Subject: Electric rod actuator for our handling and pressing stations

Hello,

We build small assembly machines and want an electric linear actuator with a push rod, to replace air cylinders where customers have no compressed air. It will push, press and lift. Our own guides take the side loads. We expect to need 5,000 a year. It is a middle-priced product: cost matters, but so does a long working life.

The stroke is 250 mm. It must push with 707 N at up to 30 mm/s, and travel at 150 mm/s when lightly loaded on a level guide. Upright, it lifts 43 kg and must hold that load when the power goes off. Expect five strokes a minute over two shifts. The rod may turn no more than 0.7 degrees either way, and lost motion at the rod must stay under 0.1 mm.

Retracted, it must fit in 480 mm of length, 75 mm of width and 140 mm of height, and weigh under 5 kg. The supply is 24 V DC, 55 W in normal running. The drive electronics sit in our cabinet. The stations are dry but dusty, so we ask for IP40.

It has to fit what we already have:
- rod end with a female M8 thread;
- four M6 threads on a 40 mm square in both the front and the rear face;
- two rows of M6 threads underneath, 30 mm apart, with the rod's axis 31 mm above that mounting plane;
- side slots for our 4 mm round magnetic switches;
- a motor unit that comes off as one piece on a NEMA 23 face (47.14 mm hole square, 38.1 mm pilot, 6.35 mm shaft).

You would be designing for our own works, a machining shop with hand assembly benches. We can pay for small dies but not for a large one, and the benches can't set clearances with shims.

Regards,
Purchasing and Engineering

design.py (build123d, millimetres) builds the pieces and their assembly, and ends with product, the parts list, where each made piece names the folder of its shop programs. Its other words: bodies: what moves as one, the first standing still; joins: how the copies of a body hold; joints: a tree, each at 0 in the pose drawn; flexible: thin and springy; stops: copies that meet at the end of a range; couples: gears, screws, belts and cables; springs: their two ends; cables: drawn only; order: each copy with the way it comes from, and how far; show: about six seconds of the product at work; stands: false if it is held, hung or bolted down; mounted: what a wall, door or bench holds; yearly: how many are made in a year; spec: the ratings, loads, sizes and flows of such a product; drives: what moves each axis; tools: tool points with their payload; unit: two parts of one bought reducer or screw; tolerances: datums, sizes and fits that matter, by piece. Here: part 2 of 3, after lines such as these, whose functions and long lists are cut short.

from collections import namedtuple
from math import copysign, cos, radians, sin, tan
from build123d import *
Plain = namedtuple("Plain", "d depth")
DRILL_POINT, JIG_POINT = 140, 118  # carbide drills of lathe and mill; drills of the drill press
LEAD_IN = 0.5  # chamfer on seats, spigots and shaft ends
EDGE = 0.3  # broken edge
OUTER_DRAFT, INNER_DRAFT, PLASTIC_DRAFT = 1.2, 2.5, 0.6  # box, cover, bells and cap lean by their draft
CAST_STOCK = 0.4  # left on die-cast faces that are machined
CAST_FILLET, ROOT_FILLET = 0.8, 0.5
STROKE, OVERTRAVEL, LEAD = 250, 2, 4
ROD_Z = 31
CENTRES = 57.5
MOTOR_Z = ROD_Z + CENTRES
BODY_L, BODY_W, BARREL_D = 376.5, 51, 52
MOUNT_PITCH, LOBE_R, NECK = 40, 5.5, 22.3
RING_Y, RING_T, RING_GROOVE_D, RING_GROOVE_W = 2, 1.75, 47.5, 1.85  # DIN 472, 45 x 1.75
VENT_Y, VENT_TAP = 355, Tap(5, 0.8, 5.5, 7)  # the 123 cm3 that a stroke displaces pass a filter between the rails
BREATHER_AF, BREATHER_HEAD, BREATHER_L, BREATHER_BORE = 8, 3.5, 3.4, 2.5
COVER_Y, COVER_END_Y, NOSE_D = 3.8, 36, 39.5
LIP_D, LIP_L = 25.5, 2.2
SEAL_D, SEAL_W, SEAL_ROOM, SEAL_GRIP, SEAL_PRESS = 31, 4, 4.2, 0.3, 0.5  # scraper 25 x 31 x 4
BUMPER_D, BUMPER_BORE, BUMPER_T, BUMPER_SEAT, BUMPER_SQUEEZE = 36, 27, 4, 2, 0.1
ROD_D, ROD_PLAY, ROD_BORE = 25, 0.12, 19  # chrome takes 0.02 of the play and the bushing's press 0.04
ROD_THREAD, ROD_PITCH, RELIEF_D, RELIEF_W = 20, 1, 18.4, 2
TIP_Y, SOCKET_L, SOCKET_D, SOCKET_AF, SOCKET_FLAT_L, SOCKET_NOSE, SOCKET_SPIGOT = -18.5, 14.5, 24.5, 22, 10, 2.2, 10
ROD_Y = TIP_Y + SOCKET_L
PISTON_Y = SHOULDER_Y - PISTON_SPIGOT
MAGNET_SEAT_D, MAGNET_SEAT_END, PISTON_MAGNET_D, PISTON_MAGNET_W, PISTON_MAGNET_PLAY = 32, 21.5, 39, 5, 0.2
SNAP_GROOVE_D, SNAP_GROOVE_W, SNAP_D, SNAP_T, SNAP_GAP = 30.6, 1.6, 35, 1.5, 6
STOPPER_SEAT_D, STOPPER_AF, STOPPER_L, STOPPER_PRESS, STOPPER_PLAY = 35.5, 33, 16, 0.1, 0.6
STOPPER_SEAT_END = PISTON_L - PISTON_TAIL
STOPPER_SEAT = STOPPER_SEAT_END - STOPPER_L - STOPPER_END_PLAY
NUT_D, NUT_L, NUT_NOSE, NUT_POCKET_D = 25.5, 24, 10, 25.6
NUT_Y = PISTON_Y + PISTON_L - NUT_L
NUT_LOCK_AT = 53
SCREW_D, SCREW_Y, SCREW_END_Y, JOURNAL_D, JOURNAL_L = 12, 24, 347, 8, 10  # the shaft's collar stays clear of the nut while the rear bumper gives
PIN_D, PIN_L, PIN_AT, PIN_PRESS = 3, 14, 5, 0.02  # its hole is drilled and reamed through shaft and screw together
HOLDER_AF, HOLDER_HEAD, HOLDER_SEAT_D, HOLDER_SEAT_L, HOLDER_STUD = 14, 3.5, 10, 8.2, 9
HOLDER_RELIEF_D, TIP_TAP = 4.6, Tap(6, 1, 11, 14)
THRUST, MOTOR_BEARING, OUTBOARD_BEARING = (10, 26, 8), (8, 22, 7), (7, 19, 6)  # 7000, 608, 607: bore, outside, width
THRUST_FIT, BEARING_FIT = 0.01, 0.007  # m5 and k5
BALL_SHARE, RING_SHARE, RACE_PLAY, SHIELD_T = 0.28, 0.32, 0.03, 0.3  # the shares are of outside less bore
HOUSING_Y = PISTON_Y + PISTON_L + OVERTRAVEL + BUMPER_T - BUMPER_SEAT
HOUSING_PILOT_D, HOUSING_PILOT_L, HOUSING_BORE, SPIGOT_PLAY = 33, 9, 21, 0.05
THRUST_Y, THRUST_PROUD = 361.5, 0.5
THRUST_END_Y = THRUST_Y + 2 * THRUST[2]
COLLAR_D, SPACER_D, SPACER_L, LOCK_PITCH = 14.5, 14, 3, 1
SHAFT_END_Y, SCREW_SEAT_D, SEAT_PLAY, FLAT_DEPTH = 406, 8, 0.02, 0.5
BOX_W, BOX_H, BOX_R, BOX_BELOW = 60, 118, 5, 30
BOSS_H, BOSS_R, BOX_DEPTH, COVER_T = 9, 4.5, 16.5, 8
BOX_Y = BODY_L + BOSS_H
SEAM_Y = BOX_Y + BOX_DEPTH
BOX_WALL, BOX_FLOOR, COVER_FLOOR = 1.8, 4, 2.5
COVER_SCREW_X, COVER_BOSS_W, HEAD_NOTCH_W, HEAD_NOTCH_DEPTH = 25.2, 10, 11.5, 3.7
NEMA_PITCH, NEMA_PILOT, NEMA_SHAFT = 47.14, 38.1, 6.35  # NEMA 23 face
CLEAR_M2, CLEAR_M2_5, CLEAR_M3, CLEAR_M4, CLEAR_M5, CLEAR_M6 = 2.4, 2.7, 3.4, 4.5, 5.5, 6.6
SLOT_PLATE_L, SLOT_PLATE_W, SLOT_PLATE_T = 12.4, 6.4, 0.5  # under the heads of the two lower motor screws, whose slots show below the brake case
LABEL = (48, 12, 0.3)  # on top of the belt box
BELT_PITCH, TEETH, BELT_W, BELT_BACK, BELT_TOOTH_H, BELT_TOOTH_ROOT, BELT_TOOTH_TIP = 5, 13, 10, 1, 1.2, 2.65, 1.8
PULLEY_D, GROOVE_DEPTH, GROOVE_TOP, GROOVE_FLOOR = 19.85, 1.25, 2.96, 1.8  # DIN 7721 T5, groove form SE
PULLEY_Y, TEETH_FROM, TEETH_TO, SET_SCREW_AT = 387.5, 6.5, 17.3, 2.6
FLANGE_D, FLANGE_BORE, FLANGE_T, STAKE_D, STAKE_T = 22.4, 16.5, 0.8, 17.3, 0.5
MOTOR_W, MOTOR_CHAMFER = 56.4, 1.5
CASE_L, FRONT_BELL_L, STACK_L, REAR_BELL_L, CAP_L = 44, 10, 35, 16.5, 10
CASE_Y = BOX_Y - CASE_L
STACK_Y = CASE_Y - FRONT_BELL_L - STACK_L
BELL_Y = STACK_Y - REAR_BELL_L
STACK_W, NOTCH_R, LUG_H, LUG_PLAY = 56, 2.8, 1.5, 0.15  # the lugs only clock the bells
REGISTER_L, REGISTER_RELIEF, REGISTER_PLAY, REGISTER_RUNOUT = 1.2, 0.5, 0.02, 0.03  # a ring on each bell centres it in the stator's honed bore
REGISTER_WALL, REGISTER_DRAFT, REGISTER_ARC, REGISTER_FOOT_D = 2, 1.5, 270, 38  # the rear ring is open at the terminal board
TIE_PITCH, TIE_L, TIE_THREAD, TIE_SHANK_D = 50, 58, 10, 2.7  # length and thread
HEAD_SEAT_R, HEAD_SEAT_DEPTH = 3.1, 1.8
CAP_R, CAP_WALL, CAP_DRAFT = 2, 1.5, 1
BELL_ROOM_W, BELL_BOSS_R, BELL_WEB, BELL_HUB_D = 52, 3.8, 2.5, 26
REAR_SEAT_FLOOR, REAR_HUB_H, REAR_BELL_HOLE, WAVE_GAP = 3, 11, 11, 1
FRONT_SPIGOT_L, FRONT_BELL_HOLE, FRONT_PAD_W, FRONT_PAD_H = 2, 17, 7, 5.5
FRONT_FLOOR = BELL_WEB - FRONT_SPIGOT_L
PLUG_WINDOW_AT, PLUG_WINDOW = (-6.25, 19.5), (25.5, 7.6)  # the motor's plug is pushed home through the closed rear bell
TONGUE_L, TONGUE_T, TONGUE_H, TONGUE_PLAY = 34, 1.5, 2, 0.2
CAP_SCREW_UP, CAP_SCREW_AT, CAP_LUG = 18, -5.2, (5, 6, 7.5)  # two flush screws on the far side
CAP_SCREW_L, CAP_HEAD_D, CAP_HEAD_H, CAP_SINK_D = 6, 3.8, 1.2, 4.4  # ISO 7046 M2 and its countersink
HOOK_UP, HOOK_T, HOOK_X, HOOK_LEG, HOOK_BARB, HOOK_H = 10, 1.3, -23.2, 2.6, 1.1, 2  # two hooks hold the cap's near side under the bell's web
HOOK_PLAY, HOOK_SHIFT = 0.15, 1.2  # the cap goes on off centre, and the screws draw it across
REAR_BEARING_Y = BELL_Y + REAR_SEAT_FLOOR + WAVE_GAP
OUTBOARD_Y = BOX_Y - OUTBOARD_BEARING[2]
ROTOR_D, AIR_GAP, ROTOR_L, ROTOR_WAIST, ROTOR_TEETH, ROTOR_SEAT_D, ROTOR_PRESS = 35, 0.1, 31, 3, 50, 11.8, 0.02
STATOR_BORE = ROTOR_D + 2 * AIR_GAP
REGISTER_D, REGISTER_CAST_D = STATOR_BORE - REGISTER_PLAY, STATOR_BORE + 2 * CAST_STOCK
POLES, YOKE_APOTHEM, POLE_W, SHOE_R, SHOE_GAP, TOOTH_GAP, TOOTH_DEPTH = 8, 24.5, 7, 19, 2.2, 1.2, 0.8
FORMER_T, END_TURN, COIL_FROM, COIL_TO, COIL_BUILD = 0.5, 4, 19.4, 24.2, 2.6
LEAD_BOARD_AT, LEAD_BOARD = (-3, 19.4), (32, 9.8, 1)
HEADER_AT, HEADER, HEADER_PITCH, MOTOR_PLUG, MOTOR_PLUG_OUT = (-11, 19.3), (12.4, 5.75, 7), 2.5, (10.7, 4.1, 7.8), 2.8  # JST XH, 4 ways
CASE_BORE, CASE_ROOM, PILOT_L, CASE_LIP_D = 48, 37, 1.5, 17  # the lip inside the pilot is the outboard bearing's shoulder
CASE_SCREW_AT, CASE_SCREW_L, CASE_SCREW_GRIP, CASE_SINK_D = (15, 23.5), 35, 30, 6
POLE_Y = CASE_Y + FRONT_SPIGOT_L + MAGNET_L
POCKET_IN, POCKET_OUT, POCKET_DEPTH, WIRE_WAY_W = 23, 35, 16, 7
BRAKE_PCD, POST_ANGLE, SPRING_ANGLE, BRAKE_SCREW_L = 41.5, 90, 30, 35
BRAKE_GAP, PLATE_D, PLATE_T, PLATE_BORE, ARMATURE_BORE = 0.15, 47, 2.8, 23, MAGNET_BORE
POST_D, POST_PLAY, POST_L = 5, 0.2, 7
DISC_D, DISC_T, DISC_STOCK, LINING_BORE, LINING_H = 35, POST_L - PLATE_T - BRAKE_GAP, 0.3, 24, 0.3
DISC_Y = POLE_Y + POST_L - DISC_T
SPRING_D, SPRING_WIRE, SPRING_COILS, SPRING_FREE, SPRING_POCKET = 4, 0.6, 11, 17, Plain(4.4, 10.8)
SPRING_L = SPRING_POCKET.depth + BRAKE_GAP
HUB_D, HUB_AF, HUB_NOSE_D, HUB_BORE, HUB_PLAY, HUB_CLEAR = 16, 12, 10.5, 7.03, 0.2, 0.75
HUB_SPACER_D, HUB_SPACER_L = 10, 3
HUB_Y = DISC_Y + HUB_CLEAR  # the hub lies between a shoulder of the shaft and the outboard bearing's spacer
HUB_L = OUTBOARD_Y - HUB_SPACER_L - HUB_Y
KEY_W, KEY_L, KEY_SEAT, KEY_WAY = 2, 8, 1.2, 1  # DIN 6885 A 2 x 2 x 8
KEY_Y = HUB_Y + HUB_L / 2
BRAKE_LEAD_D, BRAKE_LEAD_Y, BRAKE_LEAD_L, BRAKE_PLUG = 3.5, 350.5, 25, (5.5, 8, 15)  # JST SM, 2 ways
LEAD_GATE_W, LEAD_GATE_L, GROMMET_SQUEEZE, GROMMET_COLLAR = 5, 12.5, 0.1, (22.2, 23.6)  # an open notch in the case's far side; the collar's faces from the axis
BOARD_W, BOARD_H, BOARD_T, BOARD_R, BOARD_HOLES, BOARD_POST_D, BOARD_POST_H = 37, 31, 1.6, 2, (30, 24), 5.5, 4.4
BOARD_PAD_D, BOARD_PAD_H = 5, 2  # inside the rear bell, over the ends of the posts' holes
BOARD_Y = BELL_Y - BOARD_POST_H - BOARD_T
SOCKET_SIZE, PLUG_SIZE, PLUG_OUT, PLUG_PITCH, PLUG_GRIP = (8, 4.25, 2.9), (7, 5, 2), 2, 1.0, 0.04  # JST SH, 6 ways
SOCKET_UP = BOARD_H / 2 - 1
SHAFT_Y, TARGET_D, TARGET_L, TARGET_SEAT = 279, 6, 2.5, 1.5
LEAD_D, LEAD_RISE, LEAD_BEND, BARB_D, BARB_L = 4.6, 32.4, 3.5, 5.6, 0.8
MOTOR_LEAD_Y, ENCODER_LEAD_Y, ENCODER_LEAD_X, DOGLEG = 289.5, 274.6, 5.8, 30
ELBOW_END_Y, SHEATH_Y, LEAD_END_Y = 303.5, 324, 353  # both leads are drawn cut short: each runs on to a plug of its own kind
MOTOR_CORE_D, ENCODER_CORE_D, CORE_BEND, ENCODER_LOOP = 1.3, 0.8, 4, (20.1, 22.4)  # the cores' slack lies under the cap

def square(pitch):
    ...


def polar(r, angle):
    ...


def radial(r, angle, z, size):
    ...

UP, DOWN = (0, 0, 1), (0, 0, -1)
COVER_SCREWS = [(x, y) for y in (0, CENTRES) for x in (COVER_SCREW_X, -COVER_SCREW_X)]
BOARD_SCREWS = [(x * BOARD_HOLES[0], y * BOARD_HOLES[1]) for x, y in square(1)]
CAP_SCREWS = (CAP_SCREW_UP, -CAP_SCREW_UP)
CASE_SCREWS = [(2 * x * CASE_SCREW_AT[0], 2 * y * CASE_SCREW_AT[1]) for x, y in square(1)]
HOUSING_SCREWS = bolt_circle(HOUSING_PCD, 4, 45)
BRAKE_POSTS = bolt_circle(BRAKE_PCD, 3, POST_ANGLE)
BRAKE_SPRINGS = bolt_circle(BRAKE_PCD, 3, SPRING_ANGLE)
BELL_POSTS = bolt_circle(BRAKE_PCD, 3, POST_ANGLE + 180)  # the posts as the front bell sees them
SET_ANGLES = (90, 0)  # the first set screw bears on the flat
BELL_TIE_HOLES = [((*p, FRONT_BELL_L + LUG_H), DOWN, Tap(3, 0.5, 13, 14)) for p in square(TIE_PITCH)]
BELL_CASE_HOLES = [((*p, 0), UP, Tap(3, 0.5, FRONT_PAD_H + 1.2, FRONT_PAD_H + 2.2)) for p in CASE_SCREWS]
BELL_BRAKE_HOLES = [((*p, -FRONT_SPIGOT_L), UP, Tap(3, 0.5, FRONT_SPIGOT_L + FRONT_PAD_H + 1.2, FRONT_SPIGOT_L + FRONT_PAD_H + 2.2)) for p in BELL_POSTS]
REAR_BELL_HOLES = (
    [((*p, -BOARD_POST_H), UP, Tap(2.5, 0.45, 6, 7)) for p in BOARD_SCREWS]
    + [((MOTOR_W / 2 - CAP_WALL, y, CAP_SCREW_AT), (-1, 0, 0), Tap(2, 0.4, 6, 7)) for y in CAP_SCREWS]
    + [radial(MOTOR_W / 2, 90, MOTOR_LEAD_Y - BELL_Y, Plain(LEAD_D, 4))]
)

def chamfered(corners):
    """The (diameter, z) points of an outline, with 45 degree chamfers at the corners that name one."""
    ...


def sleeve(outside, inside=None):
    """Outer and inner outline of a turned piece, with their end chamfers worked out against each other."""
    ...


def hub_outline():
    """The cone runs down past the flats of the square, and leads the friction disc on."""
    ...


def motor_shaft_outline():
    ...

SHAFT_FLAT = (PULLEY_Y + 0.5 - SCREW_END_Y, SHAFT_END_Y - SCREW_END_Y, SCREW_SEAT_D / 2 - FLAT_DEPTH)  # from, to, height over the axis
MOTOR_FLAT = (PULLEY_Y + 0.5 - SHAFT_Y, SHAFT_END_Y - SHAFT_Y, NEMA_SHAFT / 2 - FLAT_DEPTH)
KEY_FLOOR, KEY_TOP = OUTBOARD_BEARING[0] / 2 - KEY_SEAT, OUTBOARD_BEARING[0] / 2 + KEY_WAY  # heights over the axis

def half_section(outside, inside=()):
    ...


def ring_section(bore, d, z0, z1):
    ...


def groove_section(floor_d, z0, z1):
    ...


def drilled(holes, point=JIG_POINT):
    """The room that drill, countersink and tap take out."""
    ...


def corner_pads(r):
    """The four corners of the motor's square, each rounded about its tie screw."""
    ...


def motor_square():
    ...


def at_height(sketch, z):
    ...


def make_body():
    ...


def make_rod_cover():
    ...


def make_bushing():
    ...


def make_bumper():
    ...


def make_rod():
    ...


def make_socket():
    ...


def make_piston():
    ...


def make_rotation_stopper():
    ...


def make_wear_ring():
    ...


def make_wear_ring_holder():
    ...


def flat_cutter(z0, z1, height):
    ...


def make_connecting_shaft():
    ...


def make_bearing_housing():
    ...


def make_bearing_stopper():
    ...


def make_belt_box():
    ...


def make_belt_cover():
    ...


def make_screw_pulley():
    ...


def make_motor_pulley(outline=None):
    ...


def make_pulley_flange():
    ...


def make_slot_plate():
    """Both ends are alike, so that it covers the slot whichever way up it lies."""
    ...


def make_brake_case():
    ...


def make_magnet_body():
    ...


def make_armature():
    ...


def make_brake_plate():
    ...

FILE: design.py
def make_friction_disc(stock=0.0):
    with BuildPart() as disc:
        with BuildSketch():
            Circle(DISC_D / 2)
        extrude(amount=DISC_T / 2 + stock, both=True, taper=OUTER_DRAFT)
        with BuildSketch():
            RectangleRounded(HUB_AF + HUB_PLAY, HUB_AF + HUB_PLAY, 1)
        extrude(amount=DISC_T / 2 + stock, both=True, taper=-OUTER_DRAFT, mode=Mode.SUBTRACT)
        for way in (1, -1):  # only the outer ring of each face rubs
            with BuildSketch(Plane.XY.offset(way * (DISC_T / 2 - LINING_H))):
                Circle(LINING_BORE / 2 - LINING_H)
            extrude(amount=way * (LINING_H + stock), taper=-45, mode=Mode.SUBTRACT)
    return disc.part


def make_brake_hub():
    with BuildPart() as hub:
        revolve(half_section(*hub_outline()), Axis.Z)
        with BuildSketch():
            Rectangle(HUB_AF, HUB_AF)
            Rectangle(KEY_TOP, KEY_W, align=(Align.MIN, Align.CENTER), mode=Mode.SUBTRACT)
        extrude(amount=HUB_L, mode=Mode.INTERSECT)
    return hub.part


def make_brake_spring():
    with BuildPart() as spring:
        revolve(ring_section(SPRING_D - 2 * SPRING_WIRE, SPRING_D, 0, SPRING_L), Axis.Z)
    return spring.part


# ================================================================ motor
def make_motor_shaft():
    with BuildPart() as shaft:
        revolve(half_section(*motor_shaft_outline()), Axis.Z)
        revolve(ring_section(0, TARGET_D, 0, TARGET_SEAT), Axis.Z, mode=Mode.SUBTRACT)
        extrude(*flat_cutter(*MOTOR_FLAT), mode=Mode.SUBTRACT)
        with BuildSketch(Plane.ZX.offset(KEY_FLOOR)):
            with Locations((KEY_Y - SHAFT_Y, 0)):
                SlotOverall(KEY_L, KEY_W)
        extrude(amount=KEY_W, mode=Mode.SUBTRACT)
    return shaft.part


def bell_shell(length, parting, floor, stock):
    """What both end bells share: a square cup, open toward the stack, with four corner lugs."""
    top, rim = length + LUG_H, length + stock
    with BuildPart() as bell:
        extrude(at_height(motor_square(), parting), top - parting, taper=OUTER_DRAFT)
        with BuildSketch(Plane.XY.offset(rim)):
            Rectangle(BOX_W, BOX_W)
            add(corner_pads(NOTCH_R - LUG_PLAY + stock), mode=Mode.SUBTRACT)
        extrude(amount=top - rim, mode=Mode.SUBTRACT)
        with BuildSketch(Plane.XY.offset(rim)):
            Rectangle(BELL_ROOM_W, BELL_ROOM_W)
            add(corner_pads(BELL_BOSS_R), mode=Mode.SUBTRACT)
            offset(amount=-2)
            offset(amount=2)  # rounds its corners
        extrude(amount=floor - rim, taper=INNER_DRAFT, mode=Mode.SUBTRACT)
    return bell.part


def edges_at(part, z):
    return part.edges().filter_by_position(Axis.Z, z - 0.01, z + 0.01)


def register_cut(length):
    """What the mill takes off a bell's ring. Its shoulder stays clear of the stack, which seats on the bell's rim."""
    foot, end, top = length - REGISTER_RELIEF, length + REGISTER_L, length + LUG_H
    return half_section(chamfered([(0, end), (REGISTER_D, end, EDGE), (REGISTER_D, foot), (REGISTER_FOOT_D, foot), (REGISTER_FOOT_D, top), (0, top)]))


def bearing_seat(floor, hub_h):
    d = MOTOR_BEARING[1]
    return half_section([(0, floor), (d, floor), (d, hub_h - EDGE), (d + 2 * EDGE, hub_h), (0, hub_h)])


def bell_windows(margin=0.0):
    """Openings in the rear bell's web: one for the motor's plug and its cores, two for the cap's hooks."""
    start, end = HOOK_X - HOOK_PLAY, HOOK_X + HOOK_LEG + HOOK_SHIFT + HOOK_PLAY
    with BuildSketch() as windows:
        with Locations(PLUG_WINDOW_AT):
            RectangleRounded(PLUG_WINDOW[0] + 2 * margin, PLUG_WINDOW[1] + 2 * margin, 1.5)
        with Locations(*[((start + end) / 2, y) for y in (HOOK_UP, -HOOK_UP)]):
            RectangleRounded(end - start + 2 * margin, 2 * HOOK_T + 2 * margin, 0.5)
    return windows.sketch


def rear_bell_casting(stock=CAST_STOCK):
    wall, top, seat_floor = MOTOR_W / 2 - CAP_WALL, REAR_BELL_L + LUG_H, REAR_SEAT_FLOOR + CAST_STOCK
    with BuildPart() as bell:
        add(bell_shell(REAR_BELL_L, HEAD_SEAT_DEPTH, BELL_WEB, stock))
        with BuildSketch(Plane.XY.offset(BELL_WEB)):  # the bearing's hub
            Circle(BELL_HUB_D / 2)
        extrude(amount=REAR_HUB_H - BELL_WEB, taper=INNER_DRAFT)
        with BuildSketch(Plane.XY.offset(top)):  # the ring that centres it in the stator
            with BuildLine(mode=Mode.PRIVATE) as ring:
                CenterArc((0, 0), (REGISTER_CAST_D - REGISTER_WALL) / 2, -90 - REGISTER_ARC / 2, REGISTER_ARC)
            SlotArc(ring.wire(), REGISTER_WALL)
        extrude(amount=BELL_WEB - top, taper=-REGISTER_DRAFT)
        with BuildSketch(Plane.XY.offset(BELL_WEB)):
            with Locations(*BOARD_SCREWS):
                Circle(BOARD_PAD_D / 2)
        extrude(amount=BOARD_PAD_H, taper=INNER_DRAFT)
        fillet(edges_at(bell, BELL_WEB), CAST_FILLET)
        with BuildSketch(Plane.XY.offset(REAR_HUB_H)):
            Circle(MOTOR_BEARING[1] / 2 - CAST_STOCK)
        extrude(amount=seat_floor - REAR_HUB_H, taper=INNER_DRAFT, mode=Mode.SUBTRACT)
        fillet(edges_at(bell, seat_floor), CAST_FILLET)
        with BuildSketch():  # the tie screws' heads lie in the open corners
            add(motor_square())
            add(corner_pads(HEAD_SEAT_R), mode=Mode.SUBTRACT)
        extrude(amount=HEAD_SEAT_DEPTH)
        with BuildSketch():  # tongues that centre the cap
            with PolarLocations(wall - TONGUE_PLAY - TONGUE_T / 2, 2, 90):
                Rectangle(TONGUE_T, TONGUE_L)
        extrude(amount=-TONGUE_H, taper=INNER_DRAFT)
        with BuildSketch():
            with Locations(*[(wall - CAP_LUG[0] / 2, y) for y in CAP_SCREWS]):
                RectangleRounded(*CAP_LUG[:2], 1)
        extrude(amount=-CAP_LUG[2], taper=OUTER_DRAFT + 0.6)
        with BuildSketch():
            with Locations(*BOARD_SCREWS):
                Circle(BOARD_POST_D / 2 + 0.25)
        extrude(amount=-BOARD_POST_H, taper=INNER_DRAFT + 0.5)
        with BuildSketch():
            Circle(REAR_BELL_HOLE / 2)
        extrude(amount=seat_floor, taper=-INNER_DRAFT - 1, mode=Mode.SUBTRACT)
        extrude(bell_windows(), BELL_WEB, taper=-INNER_DRAFT - 1, mode=Mode.SUBTRACT)
    return bell.part


def make_rear_bell():
    with BuildPart() as bell:
        add(rear_bell_casting(stock=0))
        revolve(bearing_seat(REAR_SEAT_FLOOR, REAR_HUB_H), Axis.Z, mode=Mode.SUBTRACT)
        revolve(register_cut(REAR_BELL_L), Axis.Z, mode=Mode.SUBTRACT)
        with Locations(*square(TIE_PITCH)):
            Cylinder(CLEAR_M3 / 2, 3 * REAR_BELL_L, mode=Mode.SUBTRACT)
        add(drilled(REAR_BELL_HOLES), mode=Mode.SUBTRACT)
    return bell.part


def front_bell_room():
    """The floor of the front bell, between the foot of its ring and pads for the threads of the brake's and the case's screws."""
    reach, r = MOTOR_W / 2, FRONT_PAD_W / 2
    with BuildSketch() as room:
        Rectangle(BELL_ROOM_W - 2, BELL_ROOM_W - 2)
        for x, y in BELL_POSTS:
            SlotCenterPoint((x, y - reach) if y < 0 else (x + copysign(reach, x), y), (x, y), FRONT_PAD_W, mode=Mode.SUBTRACT)
        with Locations(*[(x + copysign(reach / 2 - r, x), y + copysign(reach / 2 - r, y)) for x, y in CASE_SCREWS]):
            RectangleRounded(reach, reach, r, mode=Mode.SUBTRACT)
        Circle(REGISTER_FOOT_D / 2, mode=Mode.SUBTRACT)
        offset(amount=-1.4)
        offset(amount=1.4)  # rounds its corners
    return room.sketch


def front_bell_casting(stock=CAST_STOCK):
    spigot, face, top = CASE_BORE - SPIGOT_PLAY + 2 * stock, -FRONT_SPIGOT_L - stock, FRONT_BELL_L + LUG_H
    with BuildPart() as bell:
        add(bell_shell(FRONT_BELL_L, 0, FRONT_PAD_H, stock))
        extrude(at_height(front_bell_room(), FRONT_PAD_H), BELL_WEB - FRONT_PAD_H, taper=INNER_DRAFT + 2, mode=Mode.SUBTRACT)
        fillet(edges_at(bell, BELL_WEB), CAST_FILLET)
        with BuildSketch(Plane.XY.offset(top)):  # the ring that centres it in the stator
            Circle(REGISTER_CAST_D / 2)
        extrude(amount=FRONT_PAD_H - top, taper=-REGISTER_DRAFT)
        fillet(edges_at(bell, FRONT_PAD_H).filter_by(lambda e: e.is_closed), ROOT_FILLET)
        with BuildSketch(Plane.XY.offset(top)):
            Circle(REGISTER_CAST_D / 2 - REGISTER_WALL)
        extrude(amount=FRONT_FLOOR - top, taper=INNER_DRAFT, mode=Mode.SUBTRACT)
        fillet(edges_at(bell, FRONT_FLOOR), CAST_FILLET)
        if stock:
            extrude(motor_square(), -stock)
        revolve(half_section(*sleeve([(spigot, face, EDGE), (spigot, 0)])), Axis.Z)
        with BuildSketch(Plane.XY.offset(face)):
            Circle(FRONT_BELL_HOLE / 2 - 1.5 * CAST_STOCK)
        extrude(amount=FRONT_FLOOR - face, taper=-INNER_DRAFT - 1, mode=Mode.SUBTRACT)
    return bell.part


def make_front_bell():
    with BuildPart() as bell:
        add(front_bell_casting(stock=0))
        revolve(register_cut(FRONT_BELL_L), Axis.Z, mode=Mode.SUBTRACT)
        revolve(half_section([(0, -FRONT_SPIGOT_L), (FRONT_BELL_HOLE + 2 * EDGE, -FRONT_SPIGOT_L), (FRONT_BELL_HOLE, EDGE - FRONT_SPIGOT_L), (FRONT_BELL_HOLE, FRONT_FLOOR), (0, FRONT_FLOOR)]), Axis.Z, mode=Mode.SUBTRACT)
        add(drilled(BELL_TIE_HOLES + BELL_CASE_HOLES + BELL_BRAKE_HOLES, DRILL_POINT), mode=Mode.SUBTRACT)
    return bell.part


CAP_SIDE = MOTOR_W / 2 + CAP_SCREW_AT * tan(radians(CAP_DRAFT))
CAP_LEAD_HOLE = Plane(origin=(0, MOTOR_W / 2, ENCODER_LEAD_Y - BELL_Y), z_dir=(0, 1, 0))
CAP_SCREW_HOLES = [Plane(origin=(CAP_SIDE, y, CAP_SCREW_AT), z_dir=(1, 0, 0)) for y in CAP_SCREWS]


def cap_pin(d, head_d, reach=1):
    """What forms a hole in the cap's wall, countersunk to head_d."""
    steps = [(d, (d - head_d) / 2), (head_d, 0)] if head_d > d else []
    with BuildPart() as pin:
        revolve(half_section([(0, -2 * CAP_WALL), (d, -2 * CAP_WALL), *steps, (head_d, reach), (0, reach)]), Axis.Z)
    return pin.part


def hook_throats():
    """What is open under the cap's two hooks, from the rim to their barbs and out to the near side."""
    barb, out = BELL_WEB + HOOK_PLAY, -BOX_W
    with BuildPart() as throats:
        with BuildSketch(Plane.XZ.offset(-HOOK_UP), Plane.XZ.offset(HOOK_UP)):
            Polygon((out, 0), (HOOK_X, 0), (HOOK_X, barb), (HOOK_X - HOOK_BARB, barb), (HOOK_X - HOOK_BARB, barb + HOOK_H), (out, barb + HOOK_H), align=None)
        extrude(amount=2 * HOOK_T, both=True)
    return throats.part


def cap_shell():
    root, edge = (CAP_WALL - MOTOR_W) / 2, HOOK_X + HOOK_LEG
    with BuildPart() as cap:
        with BuildSketch():
            RectangleRounded(MOTOR_W, MOTOR_W, CAP_R + 0.3)
        extrude(amount=-CAP_L, taper=CAP_DRAFT)
        fillet(cap.edges().group_by(Axis.Z)[0], CAP_R)
        with BuildSketch():
            RectangleRounded(MOTOR_W - 2 * CAP_WALL, MOTOR_W - 2 * CAP_WALL, CAP_R - 1)
        extrude(amount=CAP_WALL - CAP_L, taper=CAP_DRAFT, mode=Mode.SUBTRACT)
        fillet(cap.edges().filter_by_position(Axis.Z, CAP_WALL - CAP_L - 0.01, CAP_WALL - CAP_L + 0.01), CAP_WALL / 2)
        with BuildSketch(Plane.XY.offset(CAP_WALL - CAP_L)):  # two ribs, which end in the hooks
            with Locations(*[((root + edge) / 2, y) for y in (HOOK_UP, -HOOK_UP)]):
                Rectangle(edge - root, HOOK_T)
        extrude(amount=CAP_L - CAP_WALL + BELL_WEB + HOOK_PLAY + HOOK_H, taper=PLASTIC_DRAFT)
        add(hook_throats(), mode=Mode.SUBTRACT)
    return cap.part


def make_encoder_cap():
    with BuildPart() as cap:
        add(cap_shell())
        add(CAP_LEAD_HOLE * cap_pin(LEAD_D, LEAD_D), mode=Mode.SUBTRACT)
        add([hole * cap_pin(CLEAR_M2, CAP_SINK_D) for hole in CAP_SCREW_HOLES], mode=Mode.SUBTRACT)
    return cap.part


def make_encoder_board():
    with BuildPart() as board:
        with BuildSketch():
            RectangleRounded(BOARD_W, BOARD_H, BOARD_R)
            with Locations(*BOARD_SCREWS):
                Circle(CLEAR_M2_5 / 2, mode=Mode.SUBTRACT)
        extrude(amount=BOARD_T)
    return board.part


# ================================================================ bought units
def make_ring(bore, d, length):
    with BuildPart() as ring:
        revolve(ring_section(bore, d, 0, length), Axis.Z)
    return ring.part


def make_inner_ring(bore, d, width):
    with BuildPart() as ring:
        shoulder = bore + RING_SHARE * (d - bore)
        revolve(half_section(*sleeve([(shoulder, 0), (shoulder, width)], [(bore, 0, EDGE), (bore, width, EDGE)])), Axis.Z)
        with Locations((0, 0, width / 2)):
            Torus((bore + d) / 4, BALL_SHARE * (d - bore) / 2 + RACE_PLAY, mode=Mode.SUBTRACT)
    return ring.part


def make_outer_ring(bore, d, width):
    """The outer ring with its shields or seals; the row of balls and their cage are drawn as one band."""
    with BuildPart() as ring:
        shoulder = d - RING_SHARE * (d - bore)
        revolve(half_section(*sleeve([(d, 0, EDGE), (d, width, EDGE)], [(shoulder, 0), (shoulder, width)])), Axis.Z)
        with Locations((0, 0, width / 2)):
            Torus((bore + d) / 4, BALL_SHARE * (d - bore) / 2)
        for z in (EDGE, width - EDGE - SHIELD_T):
            revolve(ring_section(bore + RING_SHARE * (d - bore) + 2 * SHIELD_T, shoulder, z, z + SHIELD_T), Axis.Z)
    return ring.part


def make_screw(d, length, head_d, head_h, drive, dome=0.0):
    """Cap, button or pan head screw; drive is the key's size, or 0 for a cross recess."""
    with BuildPart() as screw:
        with BuildSketch(Plane.XZ):
            with BuildLine():
                rim, crown = (head_d / 2, head_h - (dome or 0.1 * d)), (0.3 * head_d if dome else head_d / 2 - 0.1 * d, head_h)
                Polyline(crown, (0, head_h), (0, -length), (0.38 * d, -length), (d / 2, 0.12 * d - length), (d / 2, 0), (head_d / 2, 0), rim)
                RadiusArc(rim, crown, -0.45 * head_d) if dome else Line(rim, crown)
            make_face()
        revolve(axis=Axis.Z)
        with BuildSketch(Plane.XY.offset(head_h)):
            if drive:
                RegularPolygon(drive / 2, 6, major_radius=False)
            else:
                with PolarLocations(0, 2, angular_range=180):
                    Rectangle(d, d / 4)
        extrude(amount=-0.55 * head_h, mode=Mode.SUBTRACT)
    return screw.part


def make_cap_screw():
    d = 2
    with BuildPart() as screw:
        rim = CAP_HEAD_H - (CAP_HEAD_D - d) / 2
        revolve(half_section(*sleeve([(d, -CAP_SCREW_L, 0.12 * d), (d, -CAP_HEAD_H), (CAP_HEAD_D, -rim), (CAP_HEAD_D, 0)])), Axis.Z)
        with BuildSketch():
            with PolarLocations(0, 2, angular_range=180):
                Rectangle(d, d / 4)
        extrude(amount=-0.75 * CAP_HEAD_H, mode=Mode.SUBTRACT)
    return screw.part


def make_tie_screw():
    with BuildPart() as screw:
        add(make_screw(3, TIE_L, 5.7, 1.65, 2, dome=1.4))
        revolve(groove_section(TIE_SHANK_D, TIE_THREAD - TIE_L, -1), Axis.Z, mode=Mode.SUBTRACT)
    return screw.part


def make_set_screw(d, length):
    with BuildPart() as screw:
        revolve(half_section(*sleeve([(d, -length, 0.12 * d), (d, 0)])), Axis.Z)
        with BuildSketch():
            RegularPolygon(d / 4, 6, major_radius=False)
        extrude(amount=-0.39 * length, mode=Mode.SUBTRACT)
    return screw.part


def make_lock_nut():
    with BuildPart() as nut:
        with BuildSketch():
            RegularPolygon(16 / 2, 6, major_radius=False)
        extrude(amount=5)
        revolve(half_section([(16, 0), (18.5, 1), (18.5, 4), (16, 5)], [(THRUST[0], 0), (THRUST[0], 5)]), Axis.Z, mode=Mode.INTERSECT)
    return nut.part


def make_round(d, length, edge):
    with BuildPart() as pin:
        revolve(half_section(*sleeve([(d, 0, edge), (d, length, edge)])), Axis.Z)
    return pin.part

def make_retaining_ring():
    bore, shift, eye, eye_d, lug_r = 40.2, -1.1, (3.6, -19.4), 2.5, 2.3
    with BuildPart() as ring:
        with BuildSketch():
            Circle(RING_GROOVE_D / 2)
            with Locations((0, shift)):
                Circle(bore / 2, mode=Mode.SUBTRACT)
            for side in (1, -1):
                with Locations((side * eye[0], eye[1])):
                    Circle(lug_r)
                    Polygon((-side * lug_r, 0), (side * lug_r * 0.8, lug_r * 0.6), (side * 2 * lug_r, -0.4), (-side * lug_r, -3), align=None)
                    Circle(eye_d / 2, mode=Mode.SUBTRACT)
            with Locations((0, eye[1])):
                Rectangle(2 * (eye[0] - lug_r) + 0.1, 12, mode=Mode.SUBTRACT)
        extrude(amount=RING_T)
    return ring.part


def make_snap_ring():
    with BuildPart() as ring:
        revolve(ring_section(SNAP_GROOVE_D, SNAP_D, 0, SNAP_T), Axis.Z)
        with Locations((0, SNAP_D / 2)):
            Box(SNAP_GAP, 10, 4 * SNAP_T, mode=Mode.SUBTRACT)
    return ring.part


def make_rod_seal():
    """A scraper: its thin lip leans outward and meets the rod with an edge. Lip and heel are drawn into what they press on."""
    edge, heel, mid, clear = ROD_D - ROD_PLAY - SEAL_GRIP, SEAL_D + SEAL_PRESS, (ROD_D + SEAL_D) / 2, ROD_D + 0.8
    with BuildPart() as seal:
        revolve(half_section([(edge, EDGE), (edge + 1, EDGE), (mid - 0.6, SEAL_W / 2), (mid, SEAL_W / 2), (mid, 0), (heel - 1, 0), (heel, LEAD_IN), (heel, SEAL_W), (clear, SEAL_W), (clear, SEAL_W - 1.5)]), Axis.Z)
    return seal.part


def make_breather():
    with BuildPart() as breather:
        with BuildSketch():
            RegularPolygon(BREATHER_AF / 2, 6, major_radius=False)
        extrude(amount=BREATHER_HEAD)
        revolve(half_section(*sleeve([(VENT_TAP.d, -BREATHER_L, LEAD_IN), (VENT_TAP.d, 0)])), Axis.Z)
        revolve(ring_section(0, BREATHER_BORE, -BREATHER_L, BREATHER_HEAD - 1.5), Axis.Z, mode=Mode.SUBTRACT)  # up to its porous disc
    return breather.part


def make_key():
    with BuildPart() as key:
        with BuildSketch(Plane.ZX):
            SlotOverall(KEY_L, KEY_W)
        extrude(amount=KEY_W)
    return key.part


def make_warning_label():
    with BuildPart() as label:
        Box(*LABEL, align=(Align.CENTER, Align.CENTER, Align.MIN))
    return label.part


def make_ball_screw():
    """The rolled ball track, 4 mm lead and right hand, is drawn plain."""
    length = SCREW_END_Y - SCREW_Y
    with BuildPart() as screw:
        revolve(half_section(*sleeve([(SCREW_D, 0, EDGE), (SCREW_D, length, EDGE), (JOURNAL_D - BEARING_FIT, length), (JOURNAL_D - BEARING_FIT, length + JOURNAL_L, LEAD_IN)])), Axis.Z)
        add(drilled([((0, 0, 0), UP, TIP_TAP), radial(COLLAR_D / 2, 90, length + PIN_AT, Plain(PIN_D - PIN_PRESS, COLLAR_D))]), mode=Mode.SUBTRACT)
    return screw.part


def make_ball_nut():
    bore = SCREW_D + 0.1
    with BuildPart() as nut:
        revolve(half_section(*sleeve([(ROD_THREAD, -NUT_NOSE, 0.8), (ROD_THREAD, 0), (NUT_D, 0, LEAD_IN), (NUT_D, NUT_L, LEAD_IN)], [(bore, -NUT_NOSE, LEAD_IN), (bore, NUT_L, LEAD_IN)])), Axis.Z)
        with BuildSketch(Plane.XY.offset(NUT_L)):  # holes for a pin spanner
            with PolarLocations((NUT_D + SCREW_D) / 4, 2):
                Circle(1.5)
        extrude(amount=-3, mode=Mode.SUBTRACT)
        for k, angle in enumerate((210, 330, 30)):  # seats of the three ball returns
            with BuildSketch(Plane(origin=(*polar(NUT_D / 2, angle), 6 + 1.5 * k * LEAD), z_dir=(*polar(1, angle), 0))):
                Circle(3.5)
            extrude(amount=-1, mode=Mode.SUBTRACT)
    return nut.part


def make_belt():
    r, spans = PULLEY_D / 2, int(CENTRES / BELT_PITCH)
    with BuildSketch() as tooth:
        Polygon((-BELT_TOOTH_H, -BELT_TOOTH_TIP / 2), (0.2, -BELT_TOOTH_ROOT / 2 - 0.07), (0.2, BELT_TOOTH_ROOT / 2 + 0.07), (-BELT_TOOTH_H, BELT_TOOTH_TIP / 2), align=None)
    with BuildPart() as belt:
        with BuildSketch():
            with Locations((0, CENTRES / 2)):
                SlotCenterToCenter(CENTRES, PULLEY_D + 2 * BELT_BACK, rotation=90)
                SlotCenterToCenter(CENTRES, PULLEY_D, rotation=90, mode=Mode.SUBTRACT)
                with PolarLocations(r, 2):
                    with Locations(*[(0, k * BELT_PITCH - CENTRES / 2) for k in range(2, spans)]):  # the teeth in mesh are left out
                        add(tooth.sketch)
        extrude(amount=BELT_W)
    return belt.part


def make_motor_stator():
    bore = STATOR_BORE / 2
    with BuildPart() as stator:
        with BuildSketch():
            Rectangle(STACK_W, STACK_W)
            add(corner_pads(NOTCH_R), mode=Mode.SUBTRACT)
            RegularPolygon(YOKE_APOTHEM, POLES, major_radius=False, rotation=180 / POLES, mode=Mode.SUBTRACT)
            with PolarLocations(0, POLES // 2, angular_range=180):
                Rectangle(2 * YOKE_APOTHEM + 1, POLE_W)
            Circle(SHOE_R)
            Circle(bore, mode=Mode.SUBTRACT)
            with PolarLocations(SHOE_R, POLES, 180 / POLES):
                Rectangle(4, SHOE_GAP, mode=Mode.SUBTRACT)
            for k in range(-2, 3):
                with PolarLocations(bore, POLES, k * 360 / ROTOR_TEETH):
                    Rectangle(2 * TOOTH_DEPTH, TOOTH_GAP, mode=Mode.SUBTRACT)
        extrude(amount=STACK_L)
    return stator.part


def coil_window(build):
    """The outline of a winding of that build about one pole, seen along the pole."""
    with BuildSketch() as window:
        with Locations((0, STACK_L / 2)):
            RectangleRounded(POLE_W + 2 * build, STACK_L + 2 * build + 1, build + 0.4)
    return window.sketch


def make_stator_coil():
    with BuildPart() as coil:
        with BuildSketch(Plane.YZ.offset(COIL_FROM)):
            add(coil_window(FORMER_T + COIL_BUILD))
            add(coil_window(FORMER_T), mode=Mode.SUBTRACT)
        extrude(amount=COIL_TO - COIL_FROM)
    return coil.part


def make_coil_former():
    with BuildPart() as former:
        for z in (-END_TURN, STACK_L):
            with BuildSketch(Plane.XY.offset(z)):
                RegularPolygon(COIL_TO + 2 * FORMER_T, POLES, major_radius=False, rotation=180 / POLES)
                RegularPolygon(COIL_TO, POLES, major_radius=False, rotation=180 / POLES, mode=Mode.SUBTRACT)
            extrude(amount=END_TURN)
        for k in range(POLES):
            pole = Plane.YZ.rotated((0, 0, k * 360 / POLES))
            for start, end, build in ((SHOE_R, YOKE_APOTHEM, FORMER_T), (SHOE_R, COIL_FROM, FORMER_T + COIL_BUILD)):
                with BuildSketch(pole.offset(start)):
                    add(coil_window(build))
                    with Locations((0, STACK_L / 2)):
                        Rectangle(POLE_W, STACK_L, mode=Mode.SUBTRACT)
                extrude(amount=end - start)
    return former.part


def make_lead_board():
    with BuildPart() as board:
        with Locations(LEAD_BOARD_AT):
            Box(*LEAD_BOARD, align=(Align.CENTER, Align.CENTER, Align.MAX))
        with Locations((*HEADER_AT, -LEAD_BOARD[2])):
            Box(*HEADER, align=(Align.CENTER, Align.CENTER, Align.MAX))
        with Locations((*HEADER_AT, -LEAD_BOARD[2] - HEADER[2] - MOTOR_PLUG_OUT)):
            add(make_motor_plug(grip=0), mode=Mode.SUBTRACT)
    return board.part


def make_motor_plug(grip=PLUG_GRIP):
    with BuildPart() as plug:
        Box(MOTOR_PLUG[0], MOTOR_PLUG[1] + grip, MOTOR_PLUG[2], align=(Align.CENTER, Align.CENTER, Align.MIN))
        with Locations(*[(x * 1.5 * HEADER_PITCH, MOTOR_PLUG[1] / 2) for x in (1, -1)]):  # its two keys
            Box(1, 1, MOTOR_PLUG[2], align=(Align.CENTER, Align.CENTER, Align.MIN))
    return plug.part


def make_motor_rotor():
    half = (ROTOR_L - ROTOR_WAIST) / 2
    with BuildPart() as rotor:
        revolve(ring_section(ROTOR_SEAT_D, ROTOR_D - 4, 0, ROTOR_L), Axis.Z)
        for z, twist in ((0, 0), (ROTOR_L - half, 180 / ROTOR_TEETH)):
            with BuildSketch(Plane.XY.offset(z)):
                Circle(ROTOR_D / 2)
                Circle(ROTOR_SEAT_D / 2, mode=Mode.SUBTRACT)
                with PolarLocations(ROTOR_D / 2, ROTOR_TEETH, twist):
                    Rectangle(2 * TOOTH_DEPTH, TOOTH_GAP, mode=Mode.SUBTRACT)
            extrude(amount=half)
    return rotor.part


def make_wave_spring():
    """Three waves with a gap, drawn 0.3 into bell and bearing at each crest: 21 N."""
    bore, d, strip, squeeze, steps = 17, 21.6, 0.25, 0.3, 36
    swing = (WAVE_GAP - strip) / 2 + squeeze
    with BuildPart() as spring:
        for k in range(1, steps):
            angle = k * 360 / steps
            with BuildSketch(Plane.XZ.rotated((0, 0, angle))):
                with Locations(((bore + d) / 4, WAVE_GAP / 2 + swing * sin(radians(3 * angle)))):
                    Rectangle((d - bore) / 2, strip)
        loft()
    return spring.part


def make_brake_coil():
    tab_h = CASE_Y + LEAD_GATE_L - POLE_Y + POCKET_DEPTH
    with BuildPart() as coil:
        revolve(ring_section(POCKET_IN + 0.2, POCKET_OUT - 0.2, 1, POCKET_DEPTH), Axis.Z)
        with Locations((POCKET_OUT / 2 - 1, 0, POCKET_DEPTH)):  # its terminal block
            Box(GROMMET_COLLAR[0] - POCKET_OUT / 2 + 1, WIRE_WAY_W - 0.4, tab_h, align=(Align.MIN, Align.CENTER, Align.MAX))
    return coil.part


def make_brake_lead():
    """A grommet that fills the case's notch, with a collar behind the wall, and a moulded bend toward the motor."""
    floor, at, width = POLE_Y - POCKET_DEPTH - CASE_Y, BRAKE_LEAD_Y - CASE_Y, LEAD_GATE_W + GROMMET_SQUEEZE
    from_corner = (Align.MIN, Align.CENTER, Align.MIN)
    with BuildPart() as lead:
        with Locations((CASE_BORE / 2, 0)):
            Box((MOTOR_W - CASE_BORE) / 2, width, LEAD_GATE_L, align=from_corner)
        with Locations((GROMMET_COLLAR[0], 0, floor)):
            Box(GROMMET_COLLAR[1] - GROMMET_COLLAR[0], WIRE_WAY_W - 0.4, LEAD_GATE_L - floor, align=from_corner)
            Box(CASE_BORE / 2 - GROMMET_COLLAR[0], width, LEAD_GATE_L - floor, align=from_corner)
        with BuildLine() as path:
            FilletPolyline((MOTOR_W / 2, 0, at), (LEAD_RISE, 0, at), (LEAD_RISE, 0, at - BRAKE_LEAD_L), radius=LEAD_BEND)
        with BuildSketch(Plane.YZ.offset(MOTOR_W / 2)):
            with Locations((0, at)):
                Circle(BRAKE_LEAD_D / 2)
        sweep(path=path.line)
    return lead.part


def make_brake_plug():
    thick, wide, length = BRAKE_PLUG
    with BuildPart() as plug:
        Box(*BRAKE_PLUG, align=(Align.CENTER, Align.CENTER, Align.MIN))
        with BuildSketch():  # its keyed mouth
            Rectangle(thick - 1.5, wide - 1.5)
            with Locations((thick / 2, 0)):
                Rectangle(3, 1, mode=Mode.SUBTRACT)
        extrude(amount=length / 2, mode=Mode.SUBTRACT)
        with BuildSketch(Plane.YZ):  # the catch for its mate's latch
            Polygon((wide / 2, 2), (wide / 2 + 1, 4), (wide / 2 + 1, 5), (wide / 2, 5), align=None)
        extrude(amount=1, both=True)
    return plug.part


def make_lead_elbow(foot, length, side=0.0):
    """The moulded end of a lead: a barb inside the wall, a bend toward the belt box, and a dogleg if it steps to the side."""
    swing = DOGLEG if side else 0
    way = Vector(sin(radians(swing)), 0, cos(radians(swing)))
    corner = Vector(0, LEAD_RISE, 0)
    knee = [corner + way * (side / way.X)] if side else []
    with BuildPart() as elbow:
        with BuildLine() as path:
            FilletPolyline((0, foot, 0), corner, *knee, (side, LEAD_RISE, length), radius=LEAD_BEND)
        with BuildSketch(Plane.ZX.offset(foot)):
            Circle(LEAD_D / 2)
        sweep(path=path.line)
        with BuildSketch(Plane.ZX.offset(foot)):
            Circle(BARB_D / 2)
        extrude(amount=-BARB_L, taper=20)
    return elbow.part


def make_encoder_lead():
    """Strain relief and flexible sheath are drawn as one piece."""
    return make_lead_elbow(ENCODER_FOOT, LEAD_END_Y - ENCODER_LEAD_Y, ENCODER_LEAD_X)


def make_encoder_socket():
    with BuildPart() as socket:
        Box(*SOCKET_SIZE, align=(Align.CENTER, Align.MAX, Align.MIN))
        with Locations((0, PLUG_OUT, SOCKET_SIZE[2] / 2)):
            add(make_encoder_plug(grip=0), mode=Mode.SUBTRACT)
    return socket.part


def make_encoder_plug(grip=PLUG_GRIP):
    with BuildPart() as plug:
        Box(*PLUG_SIZE[:2], PLUG_SIZE[2] + grip, align=(Align.CENTER, Align.MAX, Align.CENTER))
        with Locations((PLUG_SIZE[0] / 2, 0, PLUG_SIZE[2] / 2)):  # its key
            Box(1, 2 * PLUG_SIZE[1], 1, mode=Mode.SUBTRACT)
    return plug.part


# ================================================================ assembly
def on_rod(y):
    return Location(Plane(origin=(0, y, ROD_Z), x_dir=(-1, 0, 0), z_dir=(0, 1, 0)))


def on_motor(y):
    return on_rod(y) * Pos(0, CENTRES)


def in_brake(y):
    return on_motor(y) * Rot(180, 0, 0)


def on_board(y):
    return on_motor(y) * Rot(0, 0, 180)


def facing_out(r, angle, z):
    return Location(Plane(origin=(*polar(r, angle), z), z_dir=(*polar(1, angle), 0)))


FLIP = Rot(0, 180, 0)
PLATE_END_Y = POLE_Y + POST_L + PLATE_T
LEAD_BOARD_Y = STACK_Y - END_TURN
MOTOR_PLUG_Y = LEAD_BOARD_Y - LEAD_BOARD[2] - HEADER[2] - MOTOR_PLUG_OUT
ENCODER_PLUG_Y = BOARD_Y + BOARD_T + SOCKET_SIZE[2] / 2
MOTOR_FOOT, ENCODER_FOOT = 25.5, 26.55  # the inner faces of the walls that the leads pass
SET_L = 4

if __name__ == "__main__":
    bumper, flange, spring, coil = make_bumper(), make_pulley_flange(), make_brake_spring(), make_stator_coil()
    slot_plate = make_slot_plate()
    thrust_inner, thrust_outer = make_inner_ring(*THRUST), make_outer_ring(*THRUST)
    post, set_screw = make_ring(3.2, POST_D, POST_L), make_set_screw(3, SET_L)
    box_screw, motor_screw = make_screw(6, 25, 10, 6, 5), make_screw(4, 12, 7, 4, 3)
    housing_screw, brake_screw, case_screw = (make_screw(3, length, 5.5, 3, 2.5) for length in (20, BRAKE_SCREW_L, CASE_SCREW_L))
    cover_screw, tie_screw, snap_ring = make_screw(5, 12, 9.5, 3.7, 0, dome=2), make_tie_screw(), make_snap_ring()
    board_screw, cap_screw = make_screw(2.5, 6, 5, 2.1, 0, dome=1.2), make_cap_screw()
    thrust_at = [on_rod(THRUST_Y + k * THRUST[2]) for k in range(2)]

    assembly = Compound(children=[
        on_rod(0) * make_body(),  # Body-1
        on_rod(0) * facing_out(BODY_W / 2, 270, VENT_Y) * make_breather(),  # Breather-1
        on_rod(RING_Y) * make_retaining_ring(),  # Retaining ring-1
        on_rod(COVER_Y) * make_rod_cover(),  # Rod cover-1
        on_rod(COVER_Y + LIP_L) * make_rod_seal(),  # Rod seal-1
        on_rod(COVER_Y + LIP_L + SEAL_ROOM) * make_bushing(),  # Bushing-1
        on_rod(COVER_END_Y - BUMPER_SEAT) * bumper,  # Bumper-1
        on_rod(HOUSING_Y + BUMPER_SEAT) * FLIP * bumper,  # Bumper-2
        on_rod(TIP_Y) * make_socket(),  # Socket-1
        on_rod(ROD_Y) * make_rod(),  # Rod-1
        on_rod(PISTON_Y) * make_piston(),  # Piston-1
        on_rod(PISTON_Y + MAGNET_SEAT_END - PISTON_MAGNET_W - SNAP_T) * snap_ring,  # Snap ring-1
        on_rod(PISTON_Y + STOPPER_SEAT_END) * snap_ring,  # Snap ring-2
        on_rod(PISTON_Y + MAGNET_SEAT_END - PISTON_MAGNET_W) * make_ring(MAGNET_SEAT_D, PISTON_MAGNET_D, PISTON_MAGNET_W),  # Piston magnet-1
        on_rod(PISTON_Y + STOPPER_SEAT + STOPPER_L / 2) * make_rotation_stopper(),  # Rotation stopper-1
        on_rod(NUT_Y) * make_ball_nut(),  # Ball nut-1
        on_rod(PISTON_Y) * facing_out(NUT_D / 2 + SET_L, 90, NUT_LOCK_AT) * make_set_screw(4, SET_L),  # Nut set screw-1
        on_rod(SCREW_Y) * make_ball_screw(),  # Ball screw-1
        on_rod(SCREW_Y - HOLDER_SEAT_L - HOLDER_HEAD) * make_wear_ring_holder(),  # Wear ring holder-1
        on_rod(SCREW_Y - HOLDER_SEAT_L / 2) * make_wear_ring(),  # Wear ring-1
        on_rod(SCREW_END_Y) * make_connecting_shaft(),  # Connecting shaft-1
        on_rod(SCREW_END_Y) * facing_out(-PIN_L / 2, 90, PIN_AT) * make_round(PIN_D, PIN_L, EDGE),  # Parallel pin-1
        on_rod(HOUSING_Y) * make_bearing_housing(),  # Bearing housing-1
        *[at * thrust_inner for at in thrust_at],  # Thrust bearing inner ring
        *[at * thrust_outer for at in thrust_at],  # Thrust bearing outer ring
        on_rod(THRUST_END_Y) * make_bearing_stopper(),  # Bearing stopper-1
        on_rod(THRUST_END_Y) * make_ring(THRUST[0] + 0.1, SPACER_D, SPACER_L),  # Bearing spacer-1
        on_rod(THRUST_END_Y + SPACER_L) * make_lock_nut(),  # Lock nut-1
        on_rod(BODY_L) * make_belt_box(),  # Belt box-1
        on_rod(SEAM_Y) * Location(Plane(origin=(0, BOX_H - BOX_BELOW, 0), x_dir=(1, 0, 0), z_dir=(0, *polar(1, -OUTER_DRAFT)))) * Pos(0, BOX_DEPTH / 2) * make_warning_label(),  # Warning label-1
        *[on_rod(BOX_Y + BOX_FLOOR) * Pos(p) * box_screw for p in square(MOUNT_PITCH)],  # Box screw
        *[on_rod(BOX_Y + BOX_FLOOR) * Pos(p) * housing_screw for p in HOUSING_SCREWS],  # Housing screw
        on_rod(SEAM_Y) * make_belt_cover(),  # Belt cover-1
        *[on_rod(SEAM_Y + COVER_T - HEAD_NOTCH_DEPTH) * Pos(p) * cover_screw for p in COVER_SCREWS],  # Cover screw
        on_rod(PULLEY_Y) * make_screw_pulley(),  # Screw pulley-1
        on_motor(PULLEY_Y) * make_motor_pulley(),  # Motor pulley-1
        *[on_motor(PULLEY_Y + z) * flange for z in (TEETH_FROM - FLANGE_T, TEETH_TO)],  # Pulley flange
        *[on_rod(PULLEY_Y) * facing_out(r + SET_L, a, SET_SCREW_AT) * set_screw for a, r in zip(SET_ANGLES, (SHAFT_FLAT[2], (SCREW_SEAT_D - SEAT_PLAY) / 2))],  # Set screw
        *[on_motor(PULLEY_Y) * facing_out(r + SET_L, a, SET_SCREW_AT) * set_screw for a, r in zip(SET_ANGLES, (MOTOR_FLAT[2], (NEMA_SHAFT - SEAT_PLAY) / 2))],  # Set screw
        on_rod(PULLEY_Y + (TEETH_FROM + TEETH_TO - BELT_W) / 2) * make_belt(),  # Belt-1
        on_motor(CASE_Y) * make_brake_case(),  # Brake case-1
        *[on_motor(CASE_Y + CASE_SCREW_GRIP) * Pos(p) * case_screw for p in CASE_SCREWS],  # Case screw
        *[on_motor(BOX_Y + BOX_FLOOR) * Pos(p) * slot_plate for p in square(NEMA_PITCH)[2:]],  # Slot plate
        *[on_motor(BOX_Y + BOX_FLOOR + (SLOT_PLATE_T if p[1] < 0 else 0)) * Pos(p) * motor_screw for p in square(NEMA_PITCH)],  # Motor screw
        in_brake(POLE_Y) * make_magnet_body(),  # Magnet body-1
        in_brake(POLE_Y) * make_brake_coil(),  # Brake coil-1
        on_motor(CASE_Y) * make_brake_lead(),  # Brake lead-1
        on_motor(BRAKE_LEAD_Y - BRAKE_LEAD_L - BRAKE_PLUG[2]) * Pos(LEAD_RISE, 0) * make_brake_plug(),  # Brake plug-1
        *[in_brake(POLE_Y + BRAKE_GAP) * Pos(p) * spring for p in BRAKE_SPRINGS],  # Brake spring
        *[in_brake(POLE_Y + POST_L) * Pos(p) * post for p in BRAKE_POSTS],  # Brake spacer
        in_brake(DISC_Y) * make_armature(),  # Armature-1
        on_motor(DISC_Y + DISC_T / 2) * make_friction_disc(),  # Friction disc-1
        in_brake(PLATE_END_Y) * make_brake_plate(),  # Brake plate-1
        *[in_brake(PLATE_END_Y) * Pos(p) * FLIP * brake_screw for p in BRAKE_POSTS],  # Brake screw
        on_motor(KEY_Y) * Pos(0, KEY_FLOOR) * make_key(),  # Hub key-1
        on_motor(HUB_Y) * Rot(0, 0, 90) * make_brake_hub(),  # Brake hub-1
        on_motor(HUB_Y + HUB_L) * make_ring(OUTBOARD_BEARING[0] + 0.1, HUB_SPACER_D, HUB_SPACER_L),  # Hub spacer-1
        on_motor(OUTBOARD_Y) * make_inner_ring(*OUTBOARD_BEARING),  # Outboard bearing inner ring-1
        on_motor(OUTBOARD_Y) * make_outer_ring(*OUTBOARD_BEARING),  # Outboard bearing outer ring-1
        on_motor(SHAFT_Y) * make_motor_shaft(),  # Motor shaft-1
        on_motor(STACK_Y + (STACK_L - ROTOR_L) / 2) * make_motor_rotor(),  # Motor rotor-1
        on_motor(REAR_BEARING_Y) * make_inner_ring(*MOTOR_BEARING),  # Motor bearing inner ring-1
        on_motor(REAR_BEARING_Y) * make_outer_ring(*MOTOR_BEARING),  # Motor bearing outer ring-1
        on_motor(REAR_BEARING_Y - WAVE_GAP) * make_wave_spring(),  # Wave spring-1
        on_motor(CASE_Y) * FLIP * make_front_bell(),  # Front bell-1
        on_motor(STACK_Y) * make_motor_stator(),  # Motor stator-1
        on_motor(STACK_Y) * make_coil_former(),  # Coil former-1
        *[on_motor(STACK_Y) * Rot(0, 0, k * 360 / POLES) * coil for k in range(POLES)],  # Stator coil
        on_motor(LEAD_BOARD_Y) * make_lead_board(),  # Stator terminal board-1
        on_motor(BELL_Y) * make_rear_bell(),  # Rear bell-1
        *[on_motor(BELL_Y + HEAD_SEAT_DEPTH) * Pos(p) * FLIP * tie_screw for p in square(TIE_PITCH)],  # Tie screw
        on_motor(SHAFT_Y + TARGET_SEAT - TARGET_L) * make_round(TARGET_D - 0.04, TARGET_L, 0.2),  # Encoder magnet-1
        on_board(BOARD_Y) * make_encoder_board(),  # Encoder board-1
        *[on_motor(BOARD_Y) * Pos(p) * FLIP * board_screw for p in BOARD_SCREWS],  # Board screw
        on_board(BOARD_Y + BOARD_T) * Pos(0, SOCKET_UP) * make_encoder_socket(),  # Encoder socket-1
        on_board(ENCODER_PLUG_Y) * Pos(0, SOCKET_UP + PLUG_OUT) * make_encoder_plug(),  # Encoder plug-1
        on_motor(BELL_Y) * make_encoder_cap(),  # Encoder cap-1
        *[on_motor(BELL_Y) * hole.location * cap_screw for hole in CAP_SCREW_HOLES],  # Cap screw
        on_motor(MOTOR_LEAD_Y) * make_lead_elbow(MOTOR_FOOT, ELBOW_END_Y - MOTOR_LEAD_Y),  # Motor lead grommet-1
        on_motor(SHEATH_Y) * Pos(0, LEAD_RISE) * make_round(LEAD_D, LEAD_END_Y - SHEATH_Y, 0.2),  # Motor lead-1
        on_motor(MOTOR_PLUG_Y) * Pos(HEADER_AT) * make_motor_plug(),  # Motor lead plug-1
        on_motor(ENCODER_LEAD_Y) * make_encoder_lead(),  # Encoder lead-1
    ])


# ================================================================ product
def made(folder, material, finish, **more):
    return {"folder": folder, "material": material, "finish": finish, **more}


def thread(male, d, pitch, z0, z1):
    return {"male": male, "d": d, "pitch": pitch, "from": [0, 0, z0], "to": [0, 0, z1]}


def fit(d, z, band, **more):
    return {"at": [0, 0, z], "d": d, "size": band, **more}


def in_line(rim, first, holes, second):
    """A housing of the motor: its rim, its first seat and a screw hole are the datums of its second seat. A seat is (diameter, z, ISO band)."""
    d, z, _ = first
    return {"datums": [[0, -(BELL_ROOM_W + STACK_W) / 4, rim], [0, -d / 2, z], [*holes[0], FRONT_BELL_L / 2]], "features": [fit(*first), fit(*second, position=REGISTER_RUNOUT)]}


def copies(name, count, first=1):
    return [f"{name}-{k}" for k in range(first, first + count)]


def put(names, way=None, travel=30, **more):
    names = [names] if isinstance(names, str) else names
    return {"put": names, **({"from": way, "travel": travel} if way else {}), **more}


def wire(d, colour, *path):
    """path: (x, up, y) in the motor's own axes, each with the way that the wire runs there."""
    return {"d": d, "finish": f"{colour} plastic", "through": [["frame", [-x, y, MOTOR_Z + up], way] for (x, up, y), way in path]}


def motor_core(k, colour, x, y):
    """Out through the rear bell's window, round under the cap and back into the plug."""
    up, pin = HEADER_AT[1], HEADER_AT[0] + (1.5 - k) * HEADER_PITCH
    out, turn = HEADER_AT[0] + 1.5 * HEADER_PITCH + 2 * CORE_BEND + k * (MOTOR_CORE_D + 0.1), MOTOR_PLUG_Y - CORE_BEND - 0.5 - k * (MOTOR_CORE_D + 0.1)
    across = [((out - CORE_BEND, up, turn), RIGHT), ((pin + CORE_BEND, up, turn), RIGHT)]
    return wire(MOTOR_CORE_D, colour, ((x, MOTOR_FOOT - BARB_L, MOTOR_LEAD_Y + y), BELOW), ((out, up, MOTOR_PLUG_Y), FRONT), ((out, up, turn + CORE_BEND), FRONT),
                *across[:2 if k else 1], ((pin, up, turn + CORE_BEND), REAR), ((pin, up, MOTOR_PLUG_Y), REAR))


def encoder_core(k, colour, x, y):
    """Round the far side of the board to the plug under it: 90 long, so that the cap can lie 70 off while the plug is mated."""
    (side, up), lane, pin = ENCODER_LOOP, ENCODER_LEAD_Y + (k - 2.5) * (ENCODER_CORE_D + 0.05), PLUG_PITCH * (2.5 - k)
    return wire(ENCODER_CORE_D, colour, ((x, ENCODER_FOOT - BARB_L, ENCODER_LEAD_Y + y), BELOW), ((x + CORE_BEND, up, lane), LEFT), ((side - CORE_BEND, up, lane), LEFT),
                ((side, up - CORE_BEND, lane), BELOW), ((side, CORE_BEND - up, lane), BELOW), ((side - CORE_BEND, -up, lane), RIGHT), ((pin + 1.5 * CORE_BEND, -up, lane), RIGHT),
                ((pin, -SOCKET_UP - PLUG_OUT, ENCODER_PLUG_Y), ABOVE))


FRONT, REAR, ABOVE, BELOW, LEFT, RIGHT = [0, -1, 0], [0, 1, 0], [0, 0, 1], [0, 0, -1], [-1, 0, 0], [1, 0, 0]
BALL_SCREW = "ball screw 12 x 4, rolled, C7, ends finished, drive journal soft and undrilled, with round nut 25.5 x 34, nose M20 x 1"
STATOR = "wound stator of a two-phase hybrid stepper motor, 56 x 35, 1.8 deg, 24 V 3 A, 1 N m"
THRUST_BEARING = "angular contact ball bearing 7000 2RZ, 10 x 26 x 8, sealed and greased for life, for a preloaded pair"
BEARING_608 = "deep groove ball bearing 608ZZ, 8 x 22 x 7"
BEARING_607 = "deep groove ball bearing 607ZZ, 7 x 19 x 6"
MOTOR_LEAD = "motor lead, 4 x AWG 22, 24 V 3 A, 300 long, with right-angle strain relief grommet and latching 4-way plug Molex Mini-Fit Jr."
ENCODER_LEAD = "encoder lead, 6 x AWG 28, 5 V, 300 long, with right-angle strain relief grommet and latching 6-way plug JST PAL"
